A company that hires out show figures to malls, parks and stage shows needs an animatronic furry panda cub that walks among visitors on its own four legs. Today's crowds film a figure from all sides, so no cable, screw, switch or vent may show. A handler leads it by radio, and it plays sounds. Children will stroke it, hug it and lean on its head.

If something goes wrong, anyone near must be able to stop it with one slap, without hunting for a small control. It mustn't drop hard when its power goes. It works on dry, level floors with carpet edges and door strips, amid dust and lint. Two people lift it into a van by its flanks, and one person changes the battery between shows without tools.

The maker is an animatronics workshop with a small machine shop and a sewing room. It has only soft moulds of its own making, and all skins are sewn by hand.

| Need | Target or limit |
|---|---|
| Volume | 60 a year |
| Size, standing | at most 1,250 long, 550 wide, 700 mm high |
| Mass | goal 20 kg, limit 25 kg |
| Walking time per charge | 1.5 h |
| Battery | 29.6 V lithium, XT60 connector, charged outside the robot to 33.6 V on the company's chargers |
| Child leaning on the head | 100 N |
| Slap on the stop | 300 N, no lasting bend |
| Stop contacts | IEC 60947-5-1 |
| Strips to step over | 10 mm |
| Air | 5 to 30 °C |

# The design

## What the legs must carry

A first tally of the pieces gives 21.7 kg, still to be weighed, so I size for that. In a trot two diagonal feet carry the robot: 21.7 × 9.81 / 2 = 106 N each, if shared evenly. A child's 100 N on the head, 0.7 m ahead of the rear feet, raises each front foot to about 141 N.

The hips stand 372 mm above the floor, over two links of 213 mm. The knee then lies about 133 mm behind the foot's vertical.

| Joint | Load in a trot | RMS over a stride (load / √2) | Rated / peak |
|---|---|---|---|
| Hip roll | 106 N × 95.5 mm = 10.1 N m | 7.2 N m | 8 / 23.7 N m |
| Hip pitch, foot 75 mm ahead | 8 N m | 5.6 N m | 8 / 23.7 N m |
| Knee | 106 N × 133 mm = 14.1 N m | 10 N m | 15.2 / 45 N m |

The leaning child asks 19 N m of a front knee and 13.5 N m of its hip roll: both above rated, well below peak, and so only for a short time.

## Three joints a leg, one drive for all

| Choice | Alternative | Why it loses |
|---|---|---|
| Three joints a leg | Two, without hip roll | Can't place a foot sideways to catch a push |
| Low gearing, 6.33:1 | Small motor at 50:1 | Hard to push back; each footfall goes into its teeth, and motor current no longer shows the foot's load |
| Knee drive on the hip axis | Drive at the knee | About half a kilogram swings at 213 mm, and 8 N m direct is less than the knee's RMS load |
| No brakes | A brake in each joint | Twelve more devices, and a stopped robot stays up on legs that can topple |

Twelve identical drives suit 60 robots a year: 720 of one kind. Each has an 83 mm outer-rotor motor with one planetary stage inside its stator. Sun 18, planets 39 and ring 96 teeth give 1 + 96/18 = 6.33, so 1.35 N m becomes 8 N m after losses. At 4 N m peak each sun tooth takes 4 / (3 × 0.0045) = 296 N, about 240 MPa at its root.

The output runs in a 40 × 51 × 5 crossed-roller bearing. With the foot 75 mm ahead, the roll bearing's lever is 145 mm. Its load is 106 + 2 × 15.4 / 0.0455 = 783 N, of 2.7 kN.

Two roll drives sit side by side on each bulkhead, with axes 93 mm apart. Their rim screws are turned by 22.5°, so that no lobe points at the neighbour and 1.3 mm stays free.

## Getting torque down to the knee

The knee needs more than one drive gives directly. A 32-tooth pinion turns a sector of a 61-tooth wheel, 1.9 to 1. The sector's 30 mm crank moves an equal lever on the calf through a rod inside the thigh. The linkage is a parallelogram, so the ratio holds over the whole range of -156 to -48°.

The rod's force doesn't hold constant. At both ends its lever shrinks to 30 × sin 36° = 17.6 mm, so 45 N m gives 2,560 N. The rod then bears 53 MPa beside the bores of its eyes, and its 7 × 8 mm shank buckles only near 6.7 kN. A rib in the thigh stops the sector 1.5° beyond either end.

## Falling softly and stopping

A 40 mm twist-release mushroom button hides in the stub tail. Its two contacts open two separate banks of switches in the drives' supply. The logic stays awake and the drivers short their motors, so the legs sink and two foam keels under the belly take the weight, after about 180 mm of travel.

The button's 3 mm steel plate reaches back from the spine's end. A 300 N slap along the button's axis acts there on a 50 mm lever: 15 N m / 66 mm³ = 227 MPa, against 355 MPa yield. Straight down on the mushroom the lever is about 100 mm, and 30 N m gives 455 MPa: too much for the plate, unless the foam rump takes part of it. The plate must be 4 mm thick: 30 N m / 117 mm³ = 256 MPa.

## A body that breathes

Solid foam would fill out the panda, but shut in the drives' heat. Instead, wire hoops on a welded spine carry foam pads 15 to 17 mm thick, and plush goes over them. An 80 mm fan draws air through a net in the belly and sends it between the keels to the hips; it leaves by nets at throat and rump. Two 40 mm fans serve the trunk.

In free air the belly fan moves 64 m³/h, or 21 W/K. If a third of that gets through, 150 W warms the air by about 21 K.

The spine is a 20 × 1.5 tube. With 100 N at the tip of the nose, about 500 mm ahead of its support, it bears 50 N m / 375 mm³ = 133 MPa.

## How each family is made

| Pieces | Material | Process | What it asks of the shape |
|---|---|---|---|
| Drive housings | 6061-T6 | turned, milled | round seats from one side |
| Thigh halves, bulkheads | 6061-T6 | milled | 3.5 mm pocket corners |
| Carriers, rotor bells, hip brackets, rods, calves | 7075-T6 | turned or milled | open pockets |
| Gears, pins, axles | 42CrMo4 | turned (the knee sector laser-cut), hobbed or broached, ground where they run | ring gear open at both ends |
| Tray, deck | 5052 sheet | laser, bent | one U each |
| Costume frame | S355 | laser, bent, sawn, welded | plates that unfold flat, plain tube and wire |
| Battery bay; skull | PA12; PETG | printed | – |
| Face shell | ABS | thermoformed | one pull forward, 3° draft on its floor edge |
| Pads; keels | foam | moulded; laser-cut | keels flat, 20 mm |
| Feet | natural rubber | moulded | – |
| Skins | plush | cut, sewn | panels that end at seams |
| Nose, claws | resin | printed | – |

Motors, bearings, bushes, pack, computer, fans, speaker and stop button are bought.

## Power and leads

The pack holds 29.6 V × 8 Ah = 237 Wh, which allows 5.3 A on average for 1.5 h. It slides out of the right flank on a flat strap, under a coat edge held by hook-and-loop tape. Each drive has its own fused lead, with loops at hip and thigh. The three drives of a leg share a data bus.

## Building and servicing

Two legs are built on each bulkhead on the bench. The bulkheads join the tray, then come deck, costume frame, keels and head. The leads plug into the power board through a hatch in the deck. Later it is reached from the right, with the coat lifted and the edge of the back pad bent up, through a gap about 40 mm high. Most foam and skins go on last.

The encoders know one rotor turn only, so the robot always starts lying on its keels.

## Check against the brief

| Target | Verdict |
|---|---|
| 60 a year | Not shown: the drives alone take 720 × 11 = 7,920 machined pieces, and the small shop's hours must be worked out; two pieces need hard tools from outside: the rubber foot a heated mould, the face shell a forming block |
| Size | Met: about 1,100 × 475 × 595 mm, of 1,250 × 550 × 700 |
| Mass, goal 20 kg | Missed: about 21.7 kg, from the steel frame and foam; the buyer is to say whether that will do |
| Mass, limit 25 kg | Met by the tally; but above 24 kg the roll drives exceed their rating in a trot |
| Lifting by the flanks | To be tested on the 5 mm hoops |
| 1.5 h | Missed by the estimate, and to be tested; a trot at an estimated 5 A for the drives and 0.5 A for computer and fans gives 1.45 h, just short: the pack must hold 10 Ah (10 / 5.5 = 1.82 h), as the 5 A may prove low, and may get heavier |
| Battery, change without tools | Met, with the robot lying down: two sprung latches are pressed in by hand and a strap pulls the pack out; its XT60 socket and 8 × 4.2 = 33.6 V suit the chargers |
| 100 N on the head | Spine holds at 133 of 355 MPa, the front knee and roll drives only for a short time; to be tested: the 2 mm skull, and balance with the load on the nose, where the rear feet nearly lift; whenever it halts, its front feet must stand 50 mm further ahead, where 213 N × 0.25 m = 53 N m outweighs 100 N × 0.37 m = 37 N m, hip pitch then bears about 138 N × 73 mm = 10 N m, also above its rated 8 N m, the knee, now 150 mm behind its foot, 138 N × 150 mm = 21 N m, and the robot must lie down before the drives overheat |
| 300 N slap | Missed for a slap straight down, which can bend the plate; along the button's axis it holds at 227 MPa; the button and weld are to be tested |
| Stop contacts | Two opening contacts; certificate to be had from the supplier |
| 10 mm strips | To be tested: the foot lifts about 40 mm, but the loose paw can droop, so an elastic must hold up its toes |
| 5 to 30 °C | To be tested, with thermistors that cut the current; the supplier must give the motors' rating in air of 30 + 21 = 51 °C |
| Dust and lint | Open: lint can clog the belly net and enter the drives by the plug windows and open holes in their covers; a filter, and seals for both, must be added |
| No hard drop in a stop | The sinking speed must be worked out from the motors' winding resistance, then measured |
| Hugging | 213 N × 0.1 m / 0.5 m = 43 N sideways, 0.5 m up, tips it unless it steps; that step must be worked out and tried |
| Radio, sound | Both built in; radio range from inside the metal trunk and loudness are to be tested |
| Nothing showing | Met for cables and switches; a screw sunk in each rubber foot shows only when the foot is lifted; the vents miss it, as their black nets show at the throat from the side and at the rump from behind; and 6 mm of each rubber foot stands below its paw; a plush fringe must hide both nets, with the air flow then measured, and a rubber plug each foot's screw |

Five weak spots remain. A hidden stop falls short of "anyone near": no stranger sees it, so it must be taught to staff. The tail must be red on a yellow ring, like any emergency stop, at some cost to the panda's looks. Neither this nor any other change asked for here is in the model below yet, and each of them must be made before its release. A sinking robot can press a hand under its belly with up to 213 N, or 313 N while a child leans on its head, through foam. The keels' lower edge must be soft enough to yield round a hand, and the force left there measured. A folding knee can pinch with 45 N m / 0.1 m = 450 N at 0.1 m from its axis, and harder nearer to it: its torque must be limited as it folds. If the pack itself cuts out, the robot drops and the foam alone takes the fall; whether that is soft enough is to be tested. A reserve capacitor, its size to be worked out, must keep the drivers awake while the legs sink. And the face doesn't move: all life comes from gait and sound. The buyer has yet to be asked about this and the red tail.

design.py (build123d, millimetres) builds the pieces and their assembly, and ends with product, the parts list, where each made piece names the folder of its shop programs. Its other words: bodies: what moves as one, the first standing still; joins: how the copies of a body hold; joints: a tree, each at 0 in the pose drawn; loops: pins that close a linkage; couples: gears, screws, belts and cables; cables: drawn only; order: each copy with the way it comes from, and how far; show: about six seconds of the product at work; slings: cloth or cord fast to two bodies; yearly: how many are made in a year; spec: the ratings, loads, sizes and flows of such a product; drives: what moves each axis; balances: it walks, flies, swims or balances. Part 1 of 4:

FILE: design.py
"""Walking panda cub: a twelve-joint quadruped under a costume of plush, foam and wire.
The head points to -y, the animal's left side is +x."""

import math
from functools import cache

from build123d import *


# Skeleton
HIP_Y, ROLL_X, HIP_OUT, HIP_Z = 193.5, 46.5, 95.5, 372
LINK, FOOT_D = 213, 44
ROLL_RANGE, KNEE_RANGE = (-48, 48), (-156, -48)
PITCH_RANGE = {-1: (-90, 200), 1: (-30, 260)}
LEGS = {  # side, end, where the foot stands, how far its toes are raised and turned out
    "left front": (1, -1, (124, -212), 0, 0),
    "right front": (-1, -1, (101, -220), 6, 24),
    "left rear": (1, 1, (136, 170), 0, -6),
    "right rear": (-1, 1, (100, 195), 0, 0),
}

# The sculpted form. A lump is its centre, its half sizes, its nod about x, its fullness and the blend into what is there
FUR, SKULL_WALL = 2, 2
HEAD_LUMPS = {
    "cranium": ((0, -448, 329), (157, 123, 151), 4, 2.1, 1),
    "cheek": ((47, -501, 275), (124, 72, 101), -7, 2.1, 70),
    "brow": ((0, -548, 348), (74, 61, 69), 0, 2, 60),
    "muzzle": ((0, -572, 262), (54, 50, 36), 12, 2.3, 70),
    "bridge": ((0, -606, 276), (36, 38, 20), 20, 2.4, 46),
    "jaw": ((0, -547, 215), (52, 44, 16), 4, 2.3, 30),
    "lip": ((21, -593, 245), (33, 27, 17), 10, 2.4, 26),
}
CHIN = ((0, -556, 228), (55, 57, 29), 12, 2.2)
TRUNK_LUMPS = {
    "shoulder": ((111, -188, 344), (78, 85, 135), 19, 2, 60),
    "haunch": ((131, 304, 320), (106, 113, 150), 7, 2, 60),
}
TRUNK_FROM, TRUNK_STEP, TRUNK_FULL, NECK_BLEND = -440, 100, 2.3, 24
TRUNK_ROWS = [  # half width, belly, back, widest line
    (161, 214, 499, 339), (165, 178, 556, 355), (163, 164, 581, 368), (162, 168, 592, 378),
    (174, 174, 596, 383), (196, 182, 592, 384), (212, 200, 581, 383), (221, 230, 563, 381)]
THROAT_DOME, RUMP_DOME = (-430, 70), (200, 222)
LIMBS = {  # upper and lower leg: from and to, each as a step off hip, knee or foot and a radius
    -1: ((-24, 3, 0, 54), (0, -33, 16, 79), (-3, -42, 8, 76), (-3, 30, 58, 74)),
    1: ((0, 80, -42, 66), (12, -12, 21, 86), (19, -36, -4, 79), (12, 18, 58, 68))}
PAW_AT, PAW, PAW_UNDER, PAW_FULL, LIMB_BLEND = (0, -7, 5), (84, 85, 54), 24, 2.4, 16
SOLE_Z, SOLE_HOLE, ANKLE_BLEND = -14, 35, 50
GUSSETS, GUSSET_R, GUSSET_TIP, GUSSET_BLEND = {-1: [(-54, -50, 26), (-46, 28, 46)], 1: []}, 63, 30, 24  # in the armpit, as steps off the elbow
# Seams
HEAD_SEAM, SKULL_BACK, RUFF_BACK, RUFF_LOW = -405, -426, -329, 335
COAT_CORNER, COAT_LEAN = (0, -10, 174), 21
BIB_FRONT, BAND_BACK, HAUNCH_FRONT, HAUNCH_TOP, BELLY_EDGE, BELLY_BACK = -385, -24, 74, 310, 46, 160
SHOULDER_CORNER, TAPE_W, TAPE_HIGH = (-74, 308), 16, 270  # the way to the battery on the right flank
FAR = 800
# Face, ears, tail and claws
DENTS = {  # centre, spread, depth
    "cleft": ((0, -620, 231), (5, 14, 11), 5), "nose bed": ((0, -636, 250), (34, 30, 10), 5),
    "smile": ((47, -594, 228), (10, 12, 6), 3.5), "corner of the mouth": ((58, -584, 235), (12, 11, 5), 3)}
PATCH_AT, PATCH_SLANT, PATCH_FLAT, PATCH_T, PATCH_CORNER = ((61, -586, 304), 28, 4), -58, ((31, 13), 34), 1, 7
PATCH = [(-21, 15), (-14, 28), (1, 32), (9, 22), (14, 6), (23, -8), (23, -23), (14, -30), (6, -23), (-2, -7), (-12, 4)]
EYE_AT, EYE_D, EYE_H, LID_D, LID_H = (-4, 13), 14, 5, 18, 2.2
EAR_AT, EAR_FLAT = ((127, -501, 392), 60, 28, -64), ((42, 20), 50)
EAR, EAR_LIP = ((0, 0, 4), (46, 14, 43), -58, 2.1), 14
TAIL_AT, TAIL = ((0, 407, 451), 180, COAT_LEAN), ((0, 0, 10), (46, 38, 38), 0, 2)
NOSE = [(0, 259), (13, 258), (26, 258), (30, 254), (23, 247), (12, 244), (6, 241), (0, 239)]
NOSE_DOME = ((0, -600, 270), (48, 43, 44))
NOSTRIL = ((13, -636, 250), (9, 4, 3.5), 24, -16)  # centre, half sizes, slant, turn
CLAW = [(0, 0, 0, 3.8), (5, 2.5, 38, 3.5), (9, 7, 52, 2.9), (12, 12, 62, 2), (14.5, 18, 70, 0.7)]  # out, down, lean, radius
CLAW_STEP, CLAW_Z, CLAW_SINK, REAR_CLAW = 12, 7, 0.3, 0.8
CORE_TOP, ANKLE_PLAY, ANKLE_SLOT, ANKLE_SWING = 16, 0.3, (28, 9), 80  # the slot's width and its room round the calf

# Fits and screws
SLIP, RUN, TIGHT, SNUG, EDGE, LEAD = 0.02, 0.03, 0.02, 0.005, 0.3, 0.5  # SNUG: a k5 bearing seat
CLEAR = {2.5: 2.9, 3: 3.4, 4: 4.5, 5: 5.5}
PITCH = {2.5: 0.45, 3: 0.5, 4: 0.7, 5: 0.8}
HEADS = {"ISO4762": {2.5: (4.5, 2.5), 3: (5.5, 3), 5: (8.5, 5)}, "ISO7380": {3: (5.7, 1.65), 4: (7.6, 2.2), 5: (9.5, 2.75)},
         "ISO10642": {3: (6.72, 1.86), 4: (8.96, 2.48)}, "ISO7045": {2.5: (5, 2.1)}, "TAPPING": {2.9: (5.5, 2.4)}}
SCREWS = {"Drive screw": "ISO4762 M3x35", "Case screw": "ISO4762 M2.5x12", "Knee case screw": "ISO4762 M2.5x6",
          "Cap screw": "ISO10642 M3x20", "Board screw": "ISO7045 M2.5x8", "Roll screw": "ISO7380 M4x16",
          "Pitch screw": "ISO10642 M4x12", "Pinion screw": "ISO7380 M4x20", "Thigh screw": "ISO4762 M3x25", "Knee screw": "ISO7380 M5x10",
          "Foot screw": "ISO7380 M4x16", "Trunk screw": "ISO7380 M3x8", "Fan screw": "ISO7380 M3x14", "Saddle screw": "ISO7380 M3x10",
          "Lid screw": "ISO7380 M3x6", "Head screw": "ISO4762 M5x10", **dict.fromkeys(("Bay screw", "Plug screw", "Module screw", "Speaker screw"), "TAPPING 2.9x9.5")}
WASHER, INSERT, CLINCH = (4.3, 12, 1), (6, 8), (4.2, 0.9, 6.3, 1.5)  # ISO 7093 M4; heat-set M5; self-clinching M3

# Joint drive, twelve alike; z runs out of the housing's face
BODY_D, BLANK_D, LOBE_R, LOBE_BLEND, DRIVE_L, NOSE_Z, NOSE_D = 87, 99, 3.8, 6, 42, 7, 43
PILOT_D, PILOT_H, LIP_D, SHOULDER_D, MOTOR_ROOM, FACE_WALL = 56, 1.5, 43.4, 47, 84, 2
HOUSING_END, SPIGOT_D, SPIGOT_L, BACK_END, COVER_FLANGE, COVER_FLOOR, COVER_HUB = -26, 85, 1.5, -27.5, 4.5, 2, 1.5
OUTPUT_BEARING, SUN_BEARING, ROTOR_BEARING = (40, 44.6, 51, 5), (4, 5.6, 9, 4), (10, 12.9, 19, 5)  # bore, inner ring, outside, width
BEARING_Z, GEAR_Z, GEAR_W, END_PLAY = -3.5, -8.5, 9, 0.25
RING_KEY, KEY_NOTCH, CROSS_PIN, CROSS_Z = (1.5, 6), 1.55, (2, 10, 0.4), -20
MODULE, SUN, PLANET, RING, THINNING, RING_D = 0.5, 18, 39, 96, 0.02, 55
ORBIT, RATIO = MODULE * (SUN + PLANET) / 2, 1 + RING / SUN
NEEDLE_D, NEEDLE_L, NEEDLE_PRESS, PIN_D, PIN_L, PIN_OUT, PIN_HOLE = 8, 8, 0.01, 4, 30, 3, 4.07  # HK0408 in an N6 bore, on a hardened dowel
CARRIER_BORE, CARRIER_WEB, CAP_D, CAP_BORE, CAP_T, CAP_LEG_D, CAP_THREAD = 18, -2.5, 45, 12.5, 3.5, 10, 10
CAP_RIM, SEAL_GAP, CASE_LOBE_R, CASE_HOLE, CASE_NEST, CASE_THREAD = 52, 0.2, 3.4, 2.7, (4.6, 2.7), 7
STATOR_BORE, STATOR_D, STATOR_Z, STACK, SLOTS, COIL_OUT, POLES, AIR_GAP = 59, 76, -6.5, 11, 36, 2.5, 42, 0.4
MAGNET_RING_D, MAGNET_RING_BORE, BELL_Z, BELL_T, BELL_HUB, SUN_SHAFT = 83, 80.6, -21.5, 2.5, 12, 6
SENSOR_MAGNET, MAGNET_SEAT, MAGNET_GAP = (6, 2.5), 6.1, 2  # the gap keeps the steel sun out of its field
BACK_HUB, HUB_FLAT, BACK_LIP, BACK_RIM, POST_D, BOARD_Z, BOARD_D, BOARD_T = 23, 10.1, 16, 80, 6.5, -32, 78, 1.6
FACE_SLOTS, BELL_WINDOWS, BACK_WINDOWS = (8, 36.5, 22, 7), (6, 11, 36.5, 5), (6, 14, 38, 7)  # count, radius, angle, width; count, from, to, spoke
WIRE_WAY, PLUG_WINDOW, SOCKET, PHASE_PADS = (6, 46.2), (28, 23.5), (-4.5, -37, -36.2), [(-7, 28), (6.5, 28), (20, 28)]
TIE_HOLES, HEAT_PADS = [(-18, -33), (18, -33)], (0, 34)
BACK_Z, FLOOR_Z = HOUSING_END + SPIGOT_L, -DRIVE_L + COVER_HUB + COVER_FLOOR
CAP_Z, ROTOR_END = GEAR_Z - NEEDLE_L - 2 * END_PLAY, BACK_Z - ROTOR_BEARING[3]


def polar(radius, angle):
    return radius * math.cos(math.radians(angle)), radius * math.sin(math.radians(angle))


def ring_of(count, radius, start=0):
    return [polar(radius, start + 360 * k / count) for k in range(count)]


RIM_HOLES, PIN_HOLES, OUTPUT_HOLES = ring_of(8, 45.5, 22.5), ring_of(3, ORBIT), ring_of(3, ORBIT, 30)
CAP_LEGS, BOARD_POSTS, RING_KEYS, CASE_SCREWS = ring_of(3, 17, 60), ring_of(3, 34), ring_of(3, RING_D / 2), ring_of(2, 46, 45)

# Hip and leg; x runs down the link, z out along the joint's axis
MOUNT_T, MOUNT_WEB, BRACKET_R, ARM_X, ARM_T, ARM_R, LEG_PLANE = 6, 3, 51, 57, 7, 22, 21
PITCH_FACE, ROLL_FACE = HIP_OUT - LEG_PLANE - DRIVE_L - NOSE_Z, HIP_Y - ARM_X - NOSE_Z
KNEE_MODULE, PINION, SECTOR, SECTOR_TEETH, KNEE_THINNING, PINION_W, SECTOR_W = 1.25, 32, 61, 21, 0.03, 9.5, 8
SECTOR_X, KNEE_RATIO = KNEE_MODULE * (PINION + SECTOR) / 2, SECTOR / PINION
CRANK, LEVER_ANGLE, CRANK_LOBE, SECTOR_HUB, SECTOR_BORE, SECTOR_SLOT = 30, 90 - sum(KNEE_RANGE) / 2, 18, 10, 12, (22, 70, 14)
BUSH, ROD_PIN, ROD_EYE, ROD_W, ROD_BLEND, COLLAR_D = (8, 10, 8), (7.98, 20), 8, 7, 10, 15  # the pin is f7, as the bush asks
ROD_L, ROD_Z = LINK - SECTOR_X, LEG_PLANE - BUSH[2] / 2
SECTOR_Z = ROD_Z - 2 * END_PLAY - SECTOR_W
THIGH_W, THIGH_SPLIT, THIGH_WALL, THIGH_SEAT, THIGH_POST, KNEE_R, CORNER = 37, 18, 1.5, 95, 4, 14, 3.5
THIGH = [(0, 0, 51.5), (SECTOR_X, 0, 42.5), (138, -74, -60), (LINK, 0, KNEE_R), (178, 16.5, 20), (125, 136.5, -100)]
STOP_RIB = [(77.3, -24.2, 4), (90, -33, 4), (89.4, 3.3, 4)]  # the sector meets it 1.5 degrees past each end of the knee's range
KNEE_MOUTH = [(146, -30), (240, -30), (240, 50), (180, 50), (180, 20), (146, 0)]
THIGH_SCREWS, THIGH_DOWELS, DOWEL = [*ring_of(4, 47)[1:], (106, 4), (136, -9.5)], [polar(47, 135), (136, 7)], (3, 10)
THIGH_THREAD, SCREW_SINK, BUSH_BOSS, BUSH_PAD = 11, 3.2, 16, 40
KNEE_BUSH, BUSH_FLANGE, FLANGE_SEAT = (10, 12, 9), (18, 1), (18.5, 1.1)
AXLE_HEAD, AXLE_FLATS, AXLE_FLOOR, AXLE_THREAD = (15, 2), 13, 2.5, 10
CALF_HUB, CALF_HUB_W, CALF_W, CALF_WEB, FORK_GAP, FORK_CUTTER, FORK_SWEEP = 13, 20, 14, 2.5, 8.4, 70, (150, 100)
TANG_END, TANG_FROM, TANG_THREAD, CALF_POCKET = LINK + 6, 185, 12, [(27, -0.2, 9.3), (172, 0, 4.7)]
FOOT_NECK, FOOT_SLEEVE, FOOT_SQUEEZE, FOOT_BORE = 16, (4.3, 8, 5), 0.7, 13
FOOT_SEAT = TANG_END - LINK + FOOT_SLEEVE[2]

# Trunk; heights count from the roll axes
TRUNK_HALF, TRUNK_LOW, TRUNK_HIGH, TRAY_T, DECK_T, BEND_R, DECK_FLANGE = 97.5, -54, 60, 1.5, 2, 2, 18
TRUNK_END, BULKHEAD_RIM, LUG_R, EDGE_THREAD = ROLL_FACE + MOUNT_T, 4, 5, 7.5
EDGE_X, EDGE_Z, FLANGE_HOLE, CABLE_Z = 76, (4, 50), 3.6, 42
PACK, PACK_X, LATCH, BAY_WALL, BAY_PLAY = (162, 120, 80), 101, (34, 22, 1.6, 0.7), 2, 0.5
STRAP = (80, 14, 1.2, 1)  # the pack's pull strap: length, width, thickness and the gap under it
THROAT_PLAY, THROAT_L, FUNNEL = 0.2, 20, 1  # the bay narrows before the plug, and the pack's socket has a funnel
INLET, INLET_Z, INLET_PAD, INLET_SCREW, INLET_FLANGE, INLET_TAIL = (16, 8.5, 8), 62, (38, 14, 6), 12.5, 3.5, 7  # XT60 panel plug
BAY_FEET, BOSS_D, BOSS_H, PILOT_HOLE = [(x, y) for x in (-34, 80) for y in (-65, 65)], 7, 8, 2.4
POWER_BOARD, COMPUTER, SOUND_MODULE = ((-5, 0), (88, 110), (80, 44)), ((69, 0), (56, 85), (49, 58)), ((-68, -36), (34, 46), (27, 39))  # place, size, holes
OUTLET_STEP, BATTERY_PADS = 14.4, (-30, 7.2)
SMALL_OUTLETS = {"computer": (39.5, 8), "buses": (39.5, -7), "sound": (-33, -16), "front fan": (17, 25), "power button": (27, 25),
                 "stop button": (-2, -27), "rear fan": (17, -27), "belly fan": (27, -27)}
FAN, BELLY_FAN = (40, 10, 37.4, 21, 32, 3.5, 5), (80, 25, 76.4, 35, 71.5, 4.3, 4)  # side, depth, duct, hub, pitch and size of the holes, flange
FAN_Y, FAN_OPENING, VENTS = 102, 35, (5, 16, 108, 36, 10)
HATCH, LID, LID_SCREWS = (104, 124), (126, 140, 1.5), [(x, y) for x in (-57, 57) for y in (-45, 45)]
GROMMET, DECK_WAYS, TRAY_WAY = (20, 15), [(36, -104), (36, 104)], (26, -76)  # hole and bore; a plug passes
BUTTON_AT, BUTTON_D = (75, 42), 16
TRAY_Z, DECK_Z = HIP_Z + TRUNK_LOW, HIP_Z + TRUNK_HIGH + DECK_T
PACK_END, BAY_HALF, BAY_H = PACK_X - PACK[0], PACK[1] / 2 + BAY_PLAY + BAY_WALL, PACK[2] + BAY_PLAY + BAY_WALL

# Costume frame and padding
SADDLE, SADDLE_T, SADDLE_WINDOW, SADDLE_EAR, EAR_WAY = (172, 284), 2, (144, 248), 18, (36, 22)
SPINE_D, SPINE_WALL, SPINE_Z, SPINE_END, NECK_Y, NECK_Z, NECK_ANGLE, NECK_R, WELD_PLAY = 20, 1.5, 462, 325, -290, 400, 40, 60, 0.3
STRINGER_D, STRINGER_WALL, STRINGER_X, STRINGER_L = 12, 1, 90, 550
HEAD_PLATE, HEAD_PLATE_T, HEAD_BOLTS = 70, 3, [(x, z) for x in (-25, 25) for z in (-25, 25)]
WIRE_D, HOOP_CORNER, POST_L = 5, 10, 115
HOOPS = {"Neck hoop": (-260, 418, 136), "Shoulder hoop": (-90, 433, 141), "Back hoop": (90, 375, 194), "Rump hoop": (270, 284, 255)}  # y, centre and radius of the arch
STOP_PLATE, STOP_PLATE_Y, STOP_SINK, STOP_POCKET, RUMP_NOTCH = (44, 22, 3), 290, 8, (44, 32), (48, 370, 480)  # the plate's width, its end below the button, its thickness
STOP_BEND_R, STOP_PANEL = 6, 2  # the plate's bend; the button's nominal panel, of the 1 to 5 mm that its nut takes
STOP_HOLE, STOP_D, STOP_SHANK, STOP_COLLAR, STOP_COLLAR_H = 22.3, 22, 13, 29.5, 11  # mushroom button for a panel hole to IEC 60947-5-1
STOP_HEAD, STOP_HEAD_H, STOP_RISE, STOP_TRAVEL, STOP_NUT, STOP_NUT_H = 40, 19, 39, 5, 29, 6
STOP_DEEP, STOP_BLOCK_W, STOP_BLOCK_L, STOP_BLOCKS, STOP_SCREW, STOP_TERMINAL, STOP_LOOP = 47, 10, 38, 2, 5.5, 8, 10
SKULL_SEAM, GLUE_LINE, SKULL_REAR, SKULL_WINDOWS, SKULL_RIB = -515, 0.06, 3, [(98, 368, 40), (88, 282, 36), (74, 446, 22)], (44, 3, 12, 240)
SKULL_FLOOR, FLOOR_DRAFT, PAD_RIM = 194, 3, 3
SPEAKER_Z, SPEAKER, SPEAKER_HOLES = 272, (66, 61, 33), [(x, z) for x in (-26.5, 26.5) for z in (-26.5, 26.5)]
PAD_IN, PAD_LOW, PAD_SEAMS, FLANK = 19, 432, (-400, -22, 200), ((66, 135), 290)
THIGH_PAD, THIGH_PAD_T, PAD_HOLE = [(75, 0, 38), (170, 0, 28)], 10, 10
CALF_PAD, CALF_PAD_SLOT = ((112, -16, 0), (62, 54, 48)), 54
SLAB, SLAB_IN, KEEL_X, KEEL_Y, KEEL_TOP, RIB_WINDOW = 20, 4.5, 42, (-320, 250), 300, 220  # the foam that it lies down on
ZIP, MESH_FRONT, MESH_TOP = (-290, 210, 26, 2), -16, 240
VENT_MESHES = {"Throat mesh": dict(y=(-415, -365), z=(0, 345)), "Rump mesh": dict(y=(330, FAR), z=(298, 352))}
FAN_AT, PLENUM, PLENUM_WALL = (0, 29, 218), 110, 6


def face_plane(at, turn, rise, twist=0):
    """A plane on the head's left side: its normal is turned from straight ahead, and raised."""
    return Plane(Pos(at) * Rot(0, 0, turn) * Rot(90 - rise, 0, 0) * Rot(0, 0, twist))


def both_sides(plane):
    """The place on the left and its mirror place on the right, for a piece that is symmetric across its x."""
    flip = lambda v: Vector(-v.X, v.Y, v.Z)
    return [plane.location, Plane(flip(plane.origin), -flip(plane.x_dir), flip(plane.z_dir)).location]


PATCH_PLANE, EAR_PLANE, TAIL_PLANE = face_plane(*PATCH_AT), face_plane(*EAR_AT), face_plane(*TAIL_AT)
FLATS = [(*map(tuple, (p.origin, p.x_dir, p.y_dir, p.z_dir)), *size)
         for p, size in ((face_plane(*PATCH_AT, PATCH_SLANT), PATCH_FLAT), (EAR_PLANE, EAR_FLAT))]


def turned(y, z, angle):
    c, s = math.cos(math.radians(angle)), math.sin(math.radians(angle))
    return y * c - z * s, y * s + z * c


@cache
def stance(leg):
    """Roll, pitch and knee angle that put the foot where it stands."""
    _, end, (x, y), *_ = LEGS[leg]
    out, down, back = x - ROLL_X, HIP_Z - FOOT_D / 2, y - end * HIP_Y
    drop = math.sqrt(out ** 2 + down ** 2 - HIP_OUT ** 2)
    half = math.acos(math.hypot(drop, back) / (2 * LINK))
    return tuple(map(math.degrees, (math.atan2(out, down) - math.atan2(HIP_OUT, drop), math.atan2(back, drop) + half, -2 * half)))


def hip_frame(leg):
    side, end, *_ = LEGS[leg]
    return Pos(side * ROLL_X, end * HIP_Y, HIP_Z) * Rot(0, -side * stance(leg)[0], 0)


def thigh_frame(leg):
    return hip_frame(leg) * Pos(LEGS[leg][0] * HIP_OUT, 0, 0) * Rot(stance(leg)[1], 0, 0)


def calf_frame(leg):
    return thigh_frame(leg) * Pos(0, 0, -LINK) * Rot(stance(leg)[2], 0, 0)


def paw_frame(leg, side=None):
    """At the foot's centre, level with the sole; side 1 gives a right paw's mirror place on the left."""
    own, _, (x, y), raised, _ = LEGS[leg]
    return Pos((side or own) * x, y, FOOT_D / 2) * Rot(-raised, 0, 0)


# A form gives, for a point, about how far it lies outside the fur.
def blend(a, b, reach):
    return min(a, b) - max(reach - abs(a - b), 0) ** 3 / (6 * reach ** 2)


def oval(x, y, z, rx, ry, rz, n):
    u, v, w = abs(x) / rx + 1e-9, abs(y) / ry + 1e-9, abs(z) / rz + 1e-9
    g = (u ** n + v ** n + w ** n) ** (1 / n)
    return (g - 1) / math.hypot((u / g) ** (n - 1) / rx, (v / g) ** (n - 1) / ry, (w / g) ** (n - 1) / rz)


def lump(p, centre, half, nod, n):
    return oval(p[0] - centre[0], *turned(p[1] - centre[1], p[2] - centre[2], -nod), *half, n)


def sausage(p, a, ra, b, rb):
    way = [v - u for u, v in zip(a, b)]
    t = min(max(sum((q - u) * d for q, u, d in zip(p, a, way)) / sum(d * d for d in way), 0), 1)
    return math.dist(p, [u + t * d for u, d in zip(a, way)]) - ra - (rb - ra) * t


def trunk_row(y):
    """Half width, belly, back and widest line at y, on a fair curve along the rows."""
    k, t = divmod((y - TRUNK_FROM) / TRUNK_STEP, 1)
    rows = [TRUNK_ROWS[min(max(int(k) + i, 0), len(TRUNK_ROWS) - 1)] for i in (-1, 0, 1, 2)]
    share = ((1 - t) ** 3, 3 * t ** 3 - 6 * t * t + 4, 1 + 3 * t * (1 + t - t * t), t ** 3)
    return [sum(s * v for s, v in zip(share, column)) / 6 for column in zip(*rows)]


def body_form(p):
    x, y, z = p
    half, low, high, mid = trunk_row(y)
    past, dome = (min(y - THROAT_DOME[0], 0), THROAT_DOME[1]) if y < 0 else (max(y - RUMP_DOME[0], 0), RUMP_DOME[1])
    d = oval(x, past, z - mid, half, dome, high - mid if z > mid else mid - low, TRUNK_FULL)
    for *shape, reach in TRUNK_LUMPS.values():
        d = blend(d, lump((abs(x), y, z), *shape), reach)
    if y > RUFF_BACK + 50:
        return d
    head = math.inf
    for *shape, reach in HEAD_LUMPS.values():
        one = lump(p, *shape)
        head = blend(head, blend(one, lump((-x, y, z), *shape), reach) if shape[0][0] else one, reach)
    return blend(d, head, NECK_BLEND)


def fur_form(p):
    """The body's form, pressed flat under eye patches and ears, and dented at the nose and along the mouth."""
    d, left = body_form(p), (abs(p[0]), p[1], p[2])
    for origin, across, up, out, (long, wide), fade in FLATS:
        u, v, w = (sum((q - o) * a for q, o, a in zip(left, origin, axis)) for axis in (across, up, out))
        t = min(max(1 - oval(u, v, w, long, wide, long, 2.4) / fade, 0), 1)
        d += (w - d) * t ** 3 * (10 - 15 * t + 6 * t * t)
    return d + sum(depth * math.exp(-sum(((q - c) / r) ** 2 for q, c, r in zip(left, at, spread))) for at, spread, depth in DENTS.values())


def paw_form(p):
    x, y, z = (v - c for v, c in zip(p, PAW_AT))
    return oval(x, y, z, *PAW[:2], PAW[2] if z > 0 else PAW_UNDER, PAW_FULL)


@cache
def leg_bones(leg):
    """Ends and radii of the upper and lower leg as on the left side, in the paw's frame."""
    side, end, *_ = LEGS[leg]
    joints = [f(leg).position for f in (thigh_frame, calf_frame, calf_frame)]
    spots = [(paw_frame(leg, 1).inverse() * Pos(side * at.X + x, at.Y + y, at.Z + z)).position for at, (x, y, z, _) in zip(joints, LIMBS[end])]
    return [(tuple(at), step[3]) for at, step in zip([*spots, LIMBS[end][3][:3]], LIMBS[end])]


def leg_form(leg):
    hip, elbow, knee, ankle = leg_bones(leg)
    gussets = [[at + v for at, v in zip(elbow[0], step)] for step in GUSSETS[LEGS[leg][1]]]

    def form(p):
        d = blend(blend(sausage(p, *hip, *elbow), sausage(p, *knee, *ankle), LIMB_BLEND), paw_form(p), min(max(p[2], 1), ANKLE_BLEND))
        for centre in gussets:
            d = blend(d, sausage(p, centre, GUSSET_R, hip[0], GUSSET_TIP), GUSSET_BLEND)
        return d
    return form


def touch(form, start, way):
    """Where a line from inside leaves the form, and the outward normal there."""
    (x, y, z), (u, v, w) = start, Vector(way).normalized()
    depth = lambda r: form((x + r * u, y + r * v, z + r * w))
    near, inside = 1, depth(1)
    while (outside := depth(far := near + max(-0.8 * inside, 3))) < 0:
        near, inside = far, outside
    for _ in range(4):
        r = near + (far - near) * inside / (inside - outside)
        near, inside, far, outside = (r, d, far, outside) if (d := depth(r)) < 0 else (near, inside, r, d)
    x, y, z = x + r * u, y + r * v, z + r * w
    return Vector(x, y, z), Vector(form((x + 0.01, y, z)) - d, form((x, y + 0.01, z)) - d, form((x, y, z + 0.01)) - d).normalized()


def sections(form, axis, stations, around, stretch=(1, 1, 1)):
    """Rings on the form. A station is a point inside, and the angle off the axis at which the ring is seen from it."""
    axis = Vector(axis).normalized()
    right = Vector(-1, 0, 0)
    spokes = [right * math.cos(a) + axis.cross(right) * math.sin(a) for a in (math.tau * k / around for k in range(around))]
    way = lambda spoke, a: [v * k for v, k in zip(axis * math.cos(a) + spoke * math.sin(a), stretch)]
    return [[touch(form, at, way(spoke, math.radians(a))) for spoke in spokes] for at, a in stations]


def lofted(rings, depth):
    """The solid through the rings, taken in by depth."""
    wires = []
    for ring in rings:
        points = [p - n * depth for p, n in ring]
        if ring is rings[0] or ring is rings[-1]:
            middle = sum(points, Vector()) / len(points)
            up = (points[0] - middle).cross(points[len(points) // 4] - middle).normalized()
            points = [p - up * (p - middle).dot(up) for p in points]
        half, loop = len(points) // 2, points * 2
        way = lambda k: (8 * (loop[k + 1] - loop[k - 1]) - loop[k + 2] + loop[k - 2]) / 12
        wires.append(Wire([Edge.make_spline(loop[k:k + half + 1], [way(k), way(k + half)], parameters=list(range(half + 1)), scale=False) for k in (0, half)]))
    return Solid.make_loft(wires)


@cache
def egg(centre, half, nod=0, fullness=2, depth=0, steps=16, around=24):
    """One lump as a solid, taken in by depth."""
    rings = sections(lambda p: oval(*p, *half, fullness), (0, 0, 1), [((0, 0, 0), 180 - 180 * (k + 0.25) / (steps - 0.5)) for k in range(steps)], around, stretch=half)
    return Pos(centre) * Rot(nod, 0, 0) * lofted(rings, depth)


def between(x=(-FAR, FAR), y=(-FAR, FAR), z=(-FAR, FAR)):
    return Solid.make_box(x[1] - x[0], y[1] - y[0], z[1] - z[0], Plane((x[0], y[0], z[0])))


# ---------------------------------------------------------------- costume
@cache
def trunk_rings():
    middle = TRUNK_ROWS[-1][3]
    along = [((0, y, trunk_row(y)[3]), 90) for y in (*range(-445, -345, 10), *range(-345, 250, 22))]
    return sections(fur_form, (0, 1, 0), along + [((0, 271, middle), a) for a in (*range(90, 5, -6), 1)], 48)


@cache
def head_rings():
    angles = (1.5, *range(3, 45, 2), *range(45, 69, 3), *range(69, 91, 3))
    back = [((0, -520 + 10 * k, 265 + 5 * k), 90) for k in range(1, 15)]
    return sections(fur_form, (0, -1, -0.13), [((0, -520, 265), a) for a in angles] + back, 72)


@cache
def leg_rings(leg):
    (hip, _), (elbow, _), _, (ankle, _) = leg_bones(leg)
    line = [Vector(PAW_AT), Vector(ankle), Vector(elbow), Vector(hip)]
    spine = [a + (b - a) * (k / n) for a, b, n in zip(line, line[1:], (10, 9, 9)) for k in range(n)]
    stations = [(PAW_AT, a) for a in (172, 145, 128, 118, 111, 106, 102, 98, 94)] + [(tuple(p), 90) for p in spine] + [(hip, a) for a in (90, 70, 50, 30, 10)]
    return sections(leg_form(leg), (0, 0, 1), stations, 40)


@cache
def trunk(depth):
    return lofted(trunk_rings(), depth)


@cache
def head(depth):
    return lofted(head_rings(), depth).fuse(egg(*CHIN, depth))


@cache
def limb(leg, depth):
    return lofted(leg_rings(leg), depth)


@cache
def legged(leg, depth):
    """The trunk with one leg; the black plush lies one layer under the white."""
    return trunk(FUR + depth).fuse(paw_frame(leg, 1) * limb(leg, depth))


def plush(outside, inside, cut, frame=Location(), side=1):
    """A panel of plush on its form, trimmed square in its own frame; side -1 gives its mirror image."""
    with BuildPart() as panel:
        add(frame.inverse() * outside)
        add(cut, mode=Mode.INTERSECT)
        add(frame.inverse() * inside, mode=Mode.SUBTRACT)
        if side < 0:
            mirror(about=Plane.YZ, mode=Mode.REPLACE)
    return panel.part


def make_head_fur():
    return plush(head(0), head(FUR), between(y=(-FAR, HEAD_SEAM)))


def make_ruff():
    return plush(trunk(0), trunk(FUR), between(y=(HEAD_SEAM, RUFF_BACK), z=(RUFF_LOW, FAR)))


COAT_FRAME = Pos(COAT_CORNER) * Rot(COAT_LEAN, 0, 0)


def make_coat(side):
    """It ends at the root of the tail, where the stop button passes."""
    return plush(trunk(0), trunk(FUR), between((0, FAR), (0, (COAT_FRAME.inverse() * TAIL_PLANE.location).position.Y), (0, FAR)), COAT_FRAME, side)


def make_belly(side):
    """White plush below the coat's hem; on the right the tape lies between them."""
    return plush(trunk(0), trunk(FUR), between((BELLY_EDGE, FAR), (0, BELLY_BACK), (-FAR, -TAPE_W * (side < 0))), COAT_FRAME, side)


TAPES = {"Edge tape": ((-TAPE_W, 0), (0, TAPE_HIGH)), "Hem tape": ((0, BELLY_BACK), (-TAPE_W, 0))}


def make_tape(name):
    """Hook-and-loop tape at the front edge or the hem of the right coat, which is lifted to reach battery, power button and lid."""
    return plush(trunk(0), trunk(FUR), between((BELLY_EDGE, FAR), *TAPES[name]), COAT_FRAME, -1)


def in_paw(leg, y, z):
    return (paw_frame(leg, 1).inverse() * Pos(0, y, z)).position


def make_sleeve(leg):
    """A front sleeve runs on into half of the chest, a rear one into the haunch; the left front one takes in its half of the shoulder band."""
    side, end, *_ = LEGS[leg]
    front, back = in_paw(leg, BIB_FRONT if end < 0 else HAUNCH_FRONT, 220), in_paw(leg, BAND_BACK if end < 0 else FAR, 200)
    top = in_paw(leg, 0, HAUNCH_TOP).Z if end > 0 else FAR if side > 0 else in_paw(leg, *SHOULDER_CORNER).Z
    return plush(legged(leg, 0), legged(leg, FUR), between((front.X, FAR), (front.Y, back.Y), (CORE_TOP, top)), paw_frame(leg, 1), side)


def make_right_shoulder():
    """This half of the shoulder band ends ahead of the battery."""
    leg = "right front"
    front, corner = in_paw(leg, BIB_FRONT, 220), in_paw(leg, *SHOULDER_CORNER)
    return plush(legged(leg, 0), legged(leg, FUR), between((front.X, FAR), (front.Y, corner.Y), (corner.Z, FAR)), paw_frame(leg, 1), -1)


def make_paw(leg):
    return plush(limb(leg, 0), limb(leg, FUR), between(z=(SOLE_Z, CORE_TOP)), side=LEGS[leg][0])


def make_cover(shape):
    return plush(egg(*shape), egg(*shape, FUR), between(z=(0, FAR)))


def make_ear_stuffing():
    with BuildPart() as stuffing:
        add(egg(*EAR, FUR))
        add(between(y=(-EAR_LIP, FAR), z=(0, FAR)), mode=Mode.INTERSECT)
    return stuffing.part


def stop_pocket():
    wide, deep = STOP_POCKET
    return make_turned([(0, 0), (wide, 0), (wide - 2, deep, 4), (0, deep)])


def make_tail_stuffing():
    """The stop button's mushroom lies in it: a slap on the tail stops the robot, and a twist of the tail frees the button."""
    with BuildPart() as stuffing:
        add(egg(*TAIL, FUR))
        add(between(z=(0, FAR)), mode=Mode.INTERSECT)
        add(stop_pocket(), mode=Mode.SUBTRACT)
    return stuffing.part


def make_eye_patch():
    with BuildPart() as patch:
        with BuildSketch():
            with BuildLine():
                Polyline(PATCH, close=True)
            fillet(make_face().vertices(), PATCH_CORNER)
            with Locations(EYE_AT):
                Circle(LID_D / 2, mode=Mode.SUBTRACT)
        extrude(amount=PATCH_T)
    return patch.part


def make_eye():
    with BuildPart() as eye:
        with BuildSketch(Plane.XZ):
            Ellipse(EYE_D / 2, EYE_H)
            Rectangle(EYE_D, EYE_D, align=(Align.MIN, Align.MIN), mode=Mode.INTERSECT)
        revolve(axis=Axis.Z)
    return eye.part


def make_eye_rim():
    with BuildPart() as rim:
        with BuildSketch():
            Circle(LID_D / 2 - 0.2)
            Circle(EYE_D / 2 + 0.1, mode=Mode.SUBTRACT)
        extrude(amount=LID_H)
        fillet(rim.edges().group_by(Axis.Z)[-1].filter_by(GeomType.CIRCLE), 0.7)
    return rim.part


def make_nose():
    (x, y, z), half, slant, turn = NOSTRIL
    with BuildPart() as nose:
        with BuildSketch(Plane.XZ.offset(-NOSE_DOME[0][1])):
            with BuildLine():
                mirror(Spline(*NOSE, tangents=((1, 0), (-1, 0))), about=Plane.YZ)
            make_face()
        extrude(amount=2 * NOSE_DOME[1][1])
        add(egg(*NOSE_DOME), mode=Mode.INTERSECT)
        add(lofted(head_rings()[:24], 0), mode=Mode.SUBTRACT)
        for side in (1, -1):
            add(Pos(side * x, y, z) * Rot(0, -side * slant, -side * turn) * egg((0, 0, 0), half), mode=Mode.SUBTRACT)
    return nose.part


def make_claw(size):
    with BuildPart() as claw:
        for out, down, lean, radius in CLAW:
            with BuildSketch(Plane(Pos(0, -down * size, out * size) * Rot(lean, 0, 0))):
                Circle(radius * size)
        loft()
    return claw.part


def claw_places(leg):
    side, *_, out = LEGS[leg]
    spots = [touch(leg_form(leg), (0, PAW_AT[1], CLAW_Z), (*turned(0, -1, out + k * CLAW_STEP), 0)) for k in range(-2, 3)]
    spots = [[Vector(side * v.X, v.Y, v.Z) for v in spot] for spot in spots]
    return [paw_frame(leg) * Plane(at - way * CLAW_SINK, Vector(0, 0, 1).cross(way), way).location for at, way in spots]


def sole_rim():
    return [tuple(touch(paw_form, (0, PAW_AT[1], SOLE_Z), (*turned(0, 1, 15 * k), 0))[0])[:2] for k in range(13)]


def make_sole():
    with BuildPart() as sole:
        with BuildSketch():
            with BuildLine():
                mirror(Spline(sole_rim(), tangents=((-1, 0), (1, 0))), about=Plane.YZ)
            make_face()
            Circle(SOLE_HOLE / 2, mode=Mode.SUBTRACT)
        extrude(amount=FUR)
    return sole.part


# ---------------------------------------------------------------- sketches and standard parts
UP = (Align.CENTER, Align.CENTER, Align.MIN)
OVER = Rot(180, 0, 0)


def chamfered(profile):
    """The corners (diameter, z, chamfer) of a turned piece as points (radius, z)."""
    corners, points = [Vector(d / 2, z) for d, z, *_ in profile], []
    for k, (at, (_, _, *size)) in enumerate(zip(corners, profile)):
        near = (corners[k - 1], corners[(k + 1) % len(corners)])
        points += [at + (other - at).normalized() * size[0] for other in near] if size else [at]
    return [(p.X, p.Y) for p in points]


def section_of(profile):
    return Plane.XZ * Face(Wire.make_polygon(chamfered(profile)))


def belt(circles, inset=0):
    """The face whose outline runs anticlockwise round circles (x, y, radius); a negative radius is a hollow."""
    spans = []
    for (x, y, r), (u, v, s) in zip(circles, circles[1:] + circles[:1]):
        angle = math.atan2(v - y, u - x) + math.asin((r - s) / math.hypot(u - x, v - y))
        out = Vector(math.sin(angle), -math.cos(angle))
        spans.append((Vector(x, y) + out * (r - inset), Vector(u, v) + out * (s - inset)))
    pairs = zip(spans, spans[1:] + spans[:1])
    return Face(Wire([edge for (a, b), (c, _) in pairs for edge in (Edge.make_line(a, b), Edge.make_tangent_arc(b, b - a, c))]))


def milled(face):
    """A pocket's face with the round corners that the cutter leaves."""
    return Face(face.outer_wire().offset_2d(-CORNER).offset_2d(CORNER), face.inner_wires())


def on(points, z, under=False):
    """Places for holes in a face at z that looks up, or down."""
    return [Pos(x, y, z) * (OVER if under else Location()) for x, y in points]


def teeth_of(module, teeth, thinning, tip=1, root=1.25):
    """For each involute tooth its two flanks, each from root to tip, as points; the first tooth lies on x."""
    pitch = module * teeth / 2
    base, low, high = pitch * math.cos(math.radians(20)), pitch - root * module, pitch + tip * module
    involute = lambda r: math.tan(math.acos(base / r)) - math.acos(base / r)
    half = lambda r: math.degrees((math.pi * module / 2 - thinning) / (2 * pitch) + involute(pitch) - involute(max(r, base)))
    start = max(low, base)
    radii = [*([low] if low < base else []), start, start + 0.4 * (high - start), high]
    return [[[polar(r, 360 * k / teeth + way * half(r)) for r in radii] for way in (-1, 1)] for k in range(teeth)]


def gear_face(*sizes):
    teeth, edges = teeth_of(*sizes), []
    for (rise, fall), (after, _) in zip(teeth, teeth[1:] + teeth[:1]):
        edges += [Edge.make_three_point_arc(*flank[-3:]) for flank in (rise, fall)]
        edges += [Edge.make_line(a, b) for a, b in [(rise[-1], fall[-1]), (fall[0], after[0])] + [flank[:2] for flank in (rise, fall) if len(flank) > 3]]
    return Face(Wire(edges))


def spoked(count, inner, outer, spoke):
    with BuildSketch() as windows:
        Circle(outer)
        Circle(inner, mode=Mode.SUBTRACT)
        with PolarLocations(0, count):
            Rectangle(2 * outer, spoke, align=(Align.MIN, Align.CENTER), mode=Mode.SUBTRACT)
        fillet(windows.vertices(), CORNER)
    return windows.sketch


def make_turned(profile):
    with BuildPart() as piece:
        revolve(section_of(profile), Axis.Z)
    return piece.part


def tube(bore, d, low, high, edge=EDGE):
    return [(bore, high), (d, high, edge), (d, low, edge), (bore, low)]


def make_screw(name):
    kind, size = name.split()
    d, length = map(float, size.lstrip("M").split("x"))
    wide, high = HEADS[kind][d]
    head = {"ISO10642": [(d, -high), (wide, 0), (0, 0)], "ISO4762": [(d, 0), (wide, 0), (wide, high, 0.25), (0, high)]}
    dome = [(d, 0), (wide, 0), (wide, 0.2 * high), (0.85 * wide, 0.6 * high), (0.5 * wide, high), (0, high)]
    with BuildPart() as screw:
        revolve(section_of([(0, -length), (d, -length, 0.12 * d), *head.get(kind, dome)]), Axis.Z)
        with BuildSketch(Plane.XY.offset(0 if kind == "ISO10642" else high)):
            RegularPolygon(0.4 * d if kind == "ISO4762" else 0.32 * d, 6, major_radius=False)
        extrude(amount=-0.5 * high, mode=Mode.SUBTRACT)
    return screw.part


def make_pin(d, length):
    return make_turned(tube(0, d, 0, length, 0.1 * d))


def make_inner_ring(bearing):
    bore, ring, _, width = bearing
    return make_turned([(bore, 0, 0.2), (ring, 0), (ring, width), (bore, width, 0.2)])


def make_outer_ring(bearing):
    _, ring, outside, width = bearing
    return make_turned(tube(ring + 0.4, outside, 0, width))


# ---------------------------------------------------------------- joint drive
GEAR_END, COVER_Z = GEAR_Z - GEAR_W, BACK_END - COVER_FLANGE
HOUSING = [(LIP_D, PILOT_H, EDGE), (PILOT_D, PILOT_H, EDGE), (PILOT_D, 0), (BLANK_D, 0), (BLANK_D, HOUSING_END), (SPIGOT_D, HOUSING_END, EDGE),
           (SPIGOT_D, BACK_Z + LEAD), (MOTOR_ROOM, BACK_Z + LEAD), (MOTOR_ROOM, GEAR_END), (RING_D, GEAR_END, LEAD), (RING_D, GEAR_Z),
           (OUTPUT_BEARING[2] + SLIP, GEAR_Z, EDGE), (OUTPUT_BEARING[2] + SLIP, BEARING_Z), (SHOULDER_D, BEARING_Z), (SHOULDER_D, BEARING_Z + LEAD), (LIP_D, BEARING_Z + LEAD)]
ROTOR_SEAT = ROTOR_BEARING[2] + SLIP
BACK = [(ROTOR_SEAT, BACK_Z, EDGE), (SPIGOT_D - RUN, BACK_Z, EDGE), (SPIGOT_D - RUN, HOUSING_END), (BLANK_D, HOUSING_END), (BLANK_D, BACK_END),
        (MOTOR_ROOM - RUN, BACK_END), (MOTOR_ROOM - RUN, BACK_END - SPIGOT_L, EDGE), (BACK_RIM - 2, BACK_END - SPIGOT_L), (BACK_RIM - 2, BOARD_Z),
        (BACK_LIP, BOARD_Z), (BACK_LIP, ROTOR_END), (ROTOR_SEAT, ROTOR_END)]
COVER = [(0, FLOOR_Z), (MOTOR_ROOM, FLOOR_Z), (MOTOR_ROOM, BACK_END, EDGE), (BLANK_D, BACK_END), (BLANK_D, COVER_Z), (BODY_D, COVER_Z),
         (BODY_D, COVER_HUB - DRIVE_L, LEAD), (NOSE_D, COVER_HUB - DRIVE_L), (NOSE_D, -DRIVE_L, EDGE), (0, -DRIVE_L)]
SUN_SEAT = GEAR_Z + LEAD + SUN_BEARING[3]
CARRIER = [(CARRIER_BORE, NOSE_Z, LEAD), (NOSE_D, NOSE_Z, LEAD), (NOSE_D, BEARING_Z), (OUTPUT_BEARING[0] - SLIP, BEARING_Z), (OUTPUT_BEARING[0] - SLIP, GEAR_Z, EDGE),
           (SUN_BEARING[2] + SLIP, GEAR_Z, EDGE), (SUN_BEARING[2] + SLIP, SUN_SEAT), (7, SUN_SEAT), (7, CARRIER_WEB), (CARRIER_BORE, CARRIER_WEB)]
SUN_END, SUN_PILOT, SUN_STEM = ROTOR_END + SENSOR_MAGNET[1] + MAGNET_GAP, SUN_BEARING[0] + SNUG, SUN_SHAFT - SLIP
SUN_BLANK = [(0, SUN_SEAT), (SUN_PILOT, SUN_SEAT, EDGE), (SUN_PILOT, GEAR_Z + END_PLAY), (5, GEAR_Z + END_PLAY), (5, GEAR_Z - END_PLAY), (MODULE * (SUN + 2), GEAR_Z - END_PLAY),
             (MODULE * (SUN + 2), GEAR_END), (SUN_STEM, GEAR_END), (SUN_STEM, SUN_END, EDGE), (0, SUN_END)]
PLANET_BORE = NEEDLE_D - NEEDLE_PRESS
PLANET_BLANK = [(PLANET_BORE, NEEDLE_L, EDGE), (MODULE * (PLANET + 2), NEEDLE_L), (MODULE * (PLANET + 2), 0), (PLANET_BORE, 0, EDGE)]
RING_BLANK = tube(MODULE * (RING - 2), RING_D - RUN, GEAR_END, GEAR_Z)
RING_TEETH, CROSS_HOLE = (MODULE, RING, -THINNING, 1.25, 0.9), Pos(0, 0, CROSS_Z) * Rot(0, 90, 0)

BELL = [(SUN_SHAFT, GEAR_END, EDGE), (BELL_HUB, GEAR_END, EDGE), (BELL_HUB, BELL_Z), (MAGNET_RING_BORE - 2 * RUN, BELL_Z, EDGE),
        (MAGNET_RING_BORE - 2 * RUN, BELL_Z - SPIGOT_L), (MAGNET_RING_D, BELL_Z - SPIGOT_L), (MAGNET_RING_D, BELL_Z - BELL_T), (BELL_HUB, BELL_Z - BELL_T),
        (BELL_HUB, BACK_Z), (ROTOR_BEARING[0] + SNUG, BACK_Z), (ROTOR_BEARING[0] + SNUG, ROTOR_END, EDGE),
        (MAGNET_SEAT, ROTOR_END, EDGE), (MAGNET_SEAT, ROTOR_END + SENSOR_MAGNET[1]), (SUN_SHAFT, ROTOR_END + SENSOR_MAGNET[1])]


def wire_way():
    """The channel in which the three phase leads pass outside the rotor."""
    wide, out = WIRE_WAY
    return belt([(0, MOTOR_ROOM / 2 - wide, wide / 2), (0, out - wide / 2, wide / 2)])


def lobed():
    """The drive's outline: a round body with a lobe round each screw, and one over the phase leads."""
    wide, out = WIRE_WAY
    with BuildSketch() as outline:
        Circle(BODY_D / 2)
        with Locations(RIM_HOLES):
            Circle(LOBE_R)
        with Locations(CASE_SCREWS):
            Circle(CASE_LOBE_R)
        with Locations((0, out - wide / 2)):
            Circle(LOBE_R + 1)
        fillet([v for v in outline.vertices() if math.hypot(v.X, v.Y) < BODY_D / 2 + 0.01 and abs(v.Y) > 1], LOBE_BLEND)
    return outline.sketch


def make_front_housing():
    count, radius, angle, wide = FACE_SLOTS
    with BuildPart() as housing:
        revolve(section_of(HOUSING), Axis.Z)
        extrude(lobed(), DRIVE_L, both=True, mode=Mode.INTERSECT)
        for bore, z in ((STATOR_BORE - 2 * RUN, STATOR_Z), (STATOR_BORE + 2, -FACE_WALL)):
            with BuildSketch(Plane.XY.offset(z)):
                Circle(MOTOR_ROOM / 2)
                Circle(bore / 2, mode=Mode.SUBTRACT)
            extrude(amount=GEAR_END - z, mode=Mode.SUBTRACT)
        extrude(Pos(0, 0, -FACE_WALL) * wire_way(), HOUSING_END, dir=(0, 0, 1), mode=Mode.SUBTRACT)
        with BuildSketch():
            with PolarLocations(0, count, 180 / count):
                SlotArc(Edge.make_circle(radius, start_angle=-angle / 2, end_angle=angle / 2), wide)
        extrude(amount=-FACE_WALL, mode=Mode.SUBTRACT)
        with Locations(on(RIM_HOLES, 0)):
            Hole(CLEAR[3] / 2)
        with Locations(on(CASE_SCREWS, HOUSING_END, under=True)):
            Hole(2.5 / 2, CASE_THREAD)
            Hole((2.5 - PITCH[2.5]) / 2, CASE_THREAD + 3 * PITCH[2.5])
        with Locations(on(RING_KEYS, GEAR_END, under=True)):
            Hole(KEY_NOTCH / 2, RING_KEY[1])
    return housing.part


def make_back_housing():
    with BuildPart() as back:
        revolve(section_of(BACK), Axis.Z)
        extrude(lobed(), DRIVE_L, both=True, mode=Mode.INTERSECT)
        with BuildSketch(Plane.XY.offset(BACK_END)):
            Circle(BACK_RIM / 2)
        extrude(amount=BOARD_Z - BACK_END, mode=Mode.SUBTRACT)
        with BuildSketch(Plane.XY.offset(BACK_END)):
            Circle(BACK_HUB / 2)
            Circle(ROTOR_SEAT / 2, mode=Mode.SUBTRACT)
        extrude(amount=ROTOR_END - BACK_END)
        with BuildSketch(Plane.XY.offset(ROTOR_END)):
            Circle(BACK_HUB / 2)
            Circle(BACK_LIP / 2, mode=Mode.SUBTRACT)
        extrude(amount=-1)
        with Locations((0, HUB_FLAT, ROTOR_END + EDGE)):  # room for a capacitor
            Box(BACK_HUB, BACK_HUB, BACK_HUB, align=(Align.CENTER, Align.MIN, Align.MAX), mode=Mode.SUBTRACT)
        with Locations(on(BOARD_POSTS, BACK_END, under=True)):
            Cylinder(POST_D / 2, BACK_END - BOARD_Z, align=UP)
            Hole(2.5 / 2)
        for opening in (spoked(*BACK_WINDOWS), wire_way()):
            extrude(opening, -DRIVE_L, dir=(0, 0, 1), mode=Mode.SUBTRACT)
        for places, d in ((RIM_HOLES, CLEAR[3]), (CASE_SCREWS, CASE_HOLE)):
            with Locations(on(places, 0)):
                Hole(d / 2, DRIVE_L)
    return back.part


def make_drive_cover():
    """On a knee drive the cover is the flange by which the thigh hangs on the pitch drive; there the heads of the case screws nest in it and clock it."""
    wide, inner = PLUG_WINDOW
    with BuildPart() as cover:
        revolve(section_of(COVER), Axis.Z)
        with BuildSketch(Plane.XY.offset(COVER_Z)):
            Circle(BLANK_D)
            add(lobed(), mode=Mode.SUBTRACT)
        extrude(amount=COVER_FLANGE, mode=Mode.SUBTRACT)
        with BuildSketch(Plane.XY.offset(COVER_Z)):
            with Locations((0, -inner - BLANK_D / 4)):
                RectangleRounded(wide, BLANK_D / 2, CORNER)
        extrude(amount=-DRIVE_L, mode=Mode.SUBTRACT)
        extrude(Pos(0, 0, BACK_END) * wire_way(), -COVER_FLANGE + 1, dir=(0, 0, 1), mode=Mode.SUBTRACT)
        with Locations(on(RIM_HOLES, BACK_END)):
            Hole(3 / 2)
        with Locations(on(CASE_SCREWS, BACK_END)):
            CounterBoreHole(CASE_HOLE / 2, CASE_NEST[0] / 2, CASE_NEST[1])
        with Locations(on(PIN_HOLES, -DRIVE_L, under=True)):
            CounterSinkHole(PIN_HOLE / 2, PIN_HOLE / 2 + EDGE, counter_sink_angle=90)
        with Locations(on(TIE_HOLES, FLOOR_Z)):
            Hole(CLEAR[3] / 2)
        with Locations(on(OUTPUT_HOLES, FLOOR_Z)):
            CounterSinkHole(CLEAR[4] / 2, HEADS["ISO10642"][4][0] / 2, counter_sink_angle=90)
    return cover.part


def make_carrier():
    with BuildPart() as carrier:
        revolve(section_of(CARRIER), Axis.Z)
        for places, d in ((PIN_HOLES, PIN_D - TIGHT), (OUTPUT_HOLES, 4), (CAP_LEGS, 3 - PITCH[3])):
            with Locations(on(places, NOSE_Z)):
                Hole(d / 2)
        with Locations(on(CAP_LEGS, GEAR_Z, under=True)):
            Hole(3 / 2, CAP_THREAD)
    return carrier.part


def make_carrier_cap():
    """Its legs stand between the planets, and hold the output bearing's inner ring. It runs close to ring gear and rotor hub, and keeps the grease in."""
    with BuildPart() as cap:
        for d, top in ((CAP_D, CAP_Z), (CAP_RIM, GEAR_END - SEAL_GAP)):
            with BuildSketch(Plane.XY.offset(top)):
                Circle(d / 2)
                Circle(CAP_BORE / 2, mode=Mode.SUBTRACT)
            extrude(amount=CAP_Z - CAP_T - top)
        with Locations(on(CAP_LEGS, CAP_Z)):
            Cylinder(CAP_LEG_D / 2, GEAR_Z - CAP_Z, align=UP)
        with Locations(on(PIN_HOLES, CAP_Z)):
            CounterSinkHole(PIN_HOLE / 2, PIN_HOLE / 2 + EDGE, counter_sink_angle=90)
        with Locations(on(CAP_LEGS, CAP_Z - CAP_T, under=True)):
            CounterSinkHole(CLEAR[3] / 2, HEADS["ISO10642"][3][0] / 2, counter_sink_angle=90)
    return cap.part


def make_gear(blank, module, teeth, thinning):
    with BuildPart() as gear:
        revolve(section_of(blank), Axis.Z)
        with BuildSketch():
            Circle(module * teeth)
            add(gear_face(module, teeth, thinning), mode=Mode.SUBTRACT)
        extrude(amount=DRIVE_L, both=True, mode=Mode.SUBTRACT)
    return gear.part


def make_sun():
    with BuildPart() as sun:
        add(make_gear(SUN_BLANK, MODULE, SUN, THINNING))
        with Locations(CROSS_HOLE):
            Hole(CROSS_PIN[0] / 2)
    return sun.part


def make_planet():
    return make_gear(PLANET_BLANK, MODULE, PLANET, THINNING)


def make_ring_gear():
    with BuildPart() as ring:
        revolve(section_of(RING_BLANK), Axis.Z)
        extrude(gear_face(*RING_TEETH), DRIVE_L, both=True, mode=Mode.SUBTRACT)
        with Locations(on(RING_KEYS, GEAR_END, under=True)):
            Hole(KEY_NOTCH / 2, RING_KEY[1])
    return ring.part


def make_rotor_bell():
    with BuildPart() as bell:
        revolve(section_of(BELL), Axis.Z)
        extrude(spoked(*BELL_WINDOWS), DRIVE_L, both=True, mode=Mode.SUBTRACT)
        with Locations(CROSS_HOLE):
            Hole(CROSS_PIN[0] / 2)
    return bell.part


def make_cross_pin():
    d, length, wall = CROSS_PIN
    with BuildPart() as pin:
        revolve(section_of(tube(d - 2 * wall, d, -length / 2, length / 2, wall / 2)), Axis.Z)
        Box(0.12 * d, d, length, align=(Align.CENTER, Align.MAX, Align.CENTER), mode=Mode.SUBTRACT)
    return pin.part


def make_stator():
    with BuildPart() as stator:
        with BuildSketch(Plane.XY.offset(STATOR_Z)):
            Circle(STATOR_D / 2)
            Circle(STATOR_BORE / 2, mode=Mode.SUBTRACT)
            with PolarLocations(STATOR_D / 2, SLOTS, 180 / SLOTS):
                Rectangle(13, 1.2, mode=Mode.SUBTRACT)
        extrude(amount=-STACK)
        with Locations((0, 0, STATOR_Z - STACK / 2)):
            with PolarLocations((STATOR_BORE + STATOR_D) / 4 + 0.5, SLOTS):
                Box(5, 4.2, STACK + 2 * COIL_OUT)
    return stator.part


def make_magnet_ring():
    with BuildPart() as ring:
        top, low = STATOR_Z + LEAD, BELL_Z - SPIGOT_L
        revolve(section_of([(MAGNET_RING_BORE, top), (MAGNET_RING_D, top), (MAGNET_RING_D, low), (MAGNET_RING_BORE, low, EDGE)]), Axis.Z)
        with Locations((0, 0, STATOR_Z - STACK / 2)):
            with PolarLocations(STATOR_D / 2 + AIR_GAP + 1, POLES):
                Box(2, 4.8, STACK)
    return ring.part


def make_needle_bearing():
    return make_turned(tube(PIN_D + SLIP, NEEDLE_D, 0, NEEDLE_L))


def make_sensor_magnet():
    return make_turned(tube(0, SENSOR_MAGNET[0], 0, SENSOR_MAGNET[1], 0.15))


def make_driver_board():
    with BuildPart() as board:
        Cylinder(BOARD_D / 2, BOARD_T, align=UP)
        with Locations(on(BOARD_POSTS, BOARD_T)):
            Hole(2.7 / 2)
        with Locations(on(PHASE_PADS, BOARD_T)):
            Hole(1.6 / 2)
    return board.part


# ---------------------------------------------------------------- hip and leg
ARM_PLANE = Plane((ARM_X, 0, -PITCH_FACE), (0, 0, 1), (-1, 0, 0))  # where the roll drive's nose bears on the bracket
PINION_BLANK = [(CARRIER_BORE, PINION_W, EDGE), (KNEE_MODULE * (PINION + 2), PINION_W), (KNEE_MODULE * (PINION + 2), 0), (CARRIER_BORE, 0, EDGE)]
JOURNAL, SHAFT_FROM, SHAFT_TO = BUSH[0] - RUN, BUSH[2] + END_PLAY, THIGH_W - BUSH[2] - END_PLAY
SECTOR_SHAFT = [(0, THIGH_W - LEAD), (JOURNAL, THIGH_W - LEAD, LEAD), (JOURNAL, SHAFT_TO), (COLLAR_D, SHAFT_TO, EDGE), (COLLAR_D, SECTOR_Z + SECTOR_W, EDGE),
                (SECTOR_BORE + RUN, SECTOR_Z + SECTOR_W), (SECTOR_BORE + RUN, SHAFT_FROM, EDGE), (JOURNAL, SHAFT_FROM), (JOURNAL, LEAD, LEAD), (0, LEAD)]
AXLE_D, AXLE_END, HUB_Z = KNEE_BUSH[0] - SLIP, THIGH_W - AXLE_FLOOR, LEG_PLANE - CALF_HUB_W / 2
AXLE = [(0, AXLE_END), (AXLE_D, AXLE_END, LEAD), (AXLE_D, 0), (AXLE_HEAD[0], 0), (AXLE_HEAD[0], -AXLE_HEAD[1], LEAD), (0, -AXLE_HEAD[1])]
PIN_BLANK, LEVER = tube(0, ROD_PIN[0], 0, ROD_PIN[1], LEAD), polar(CRANK, LEVER_ANGLE)
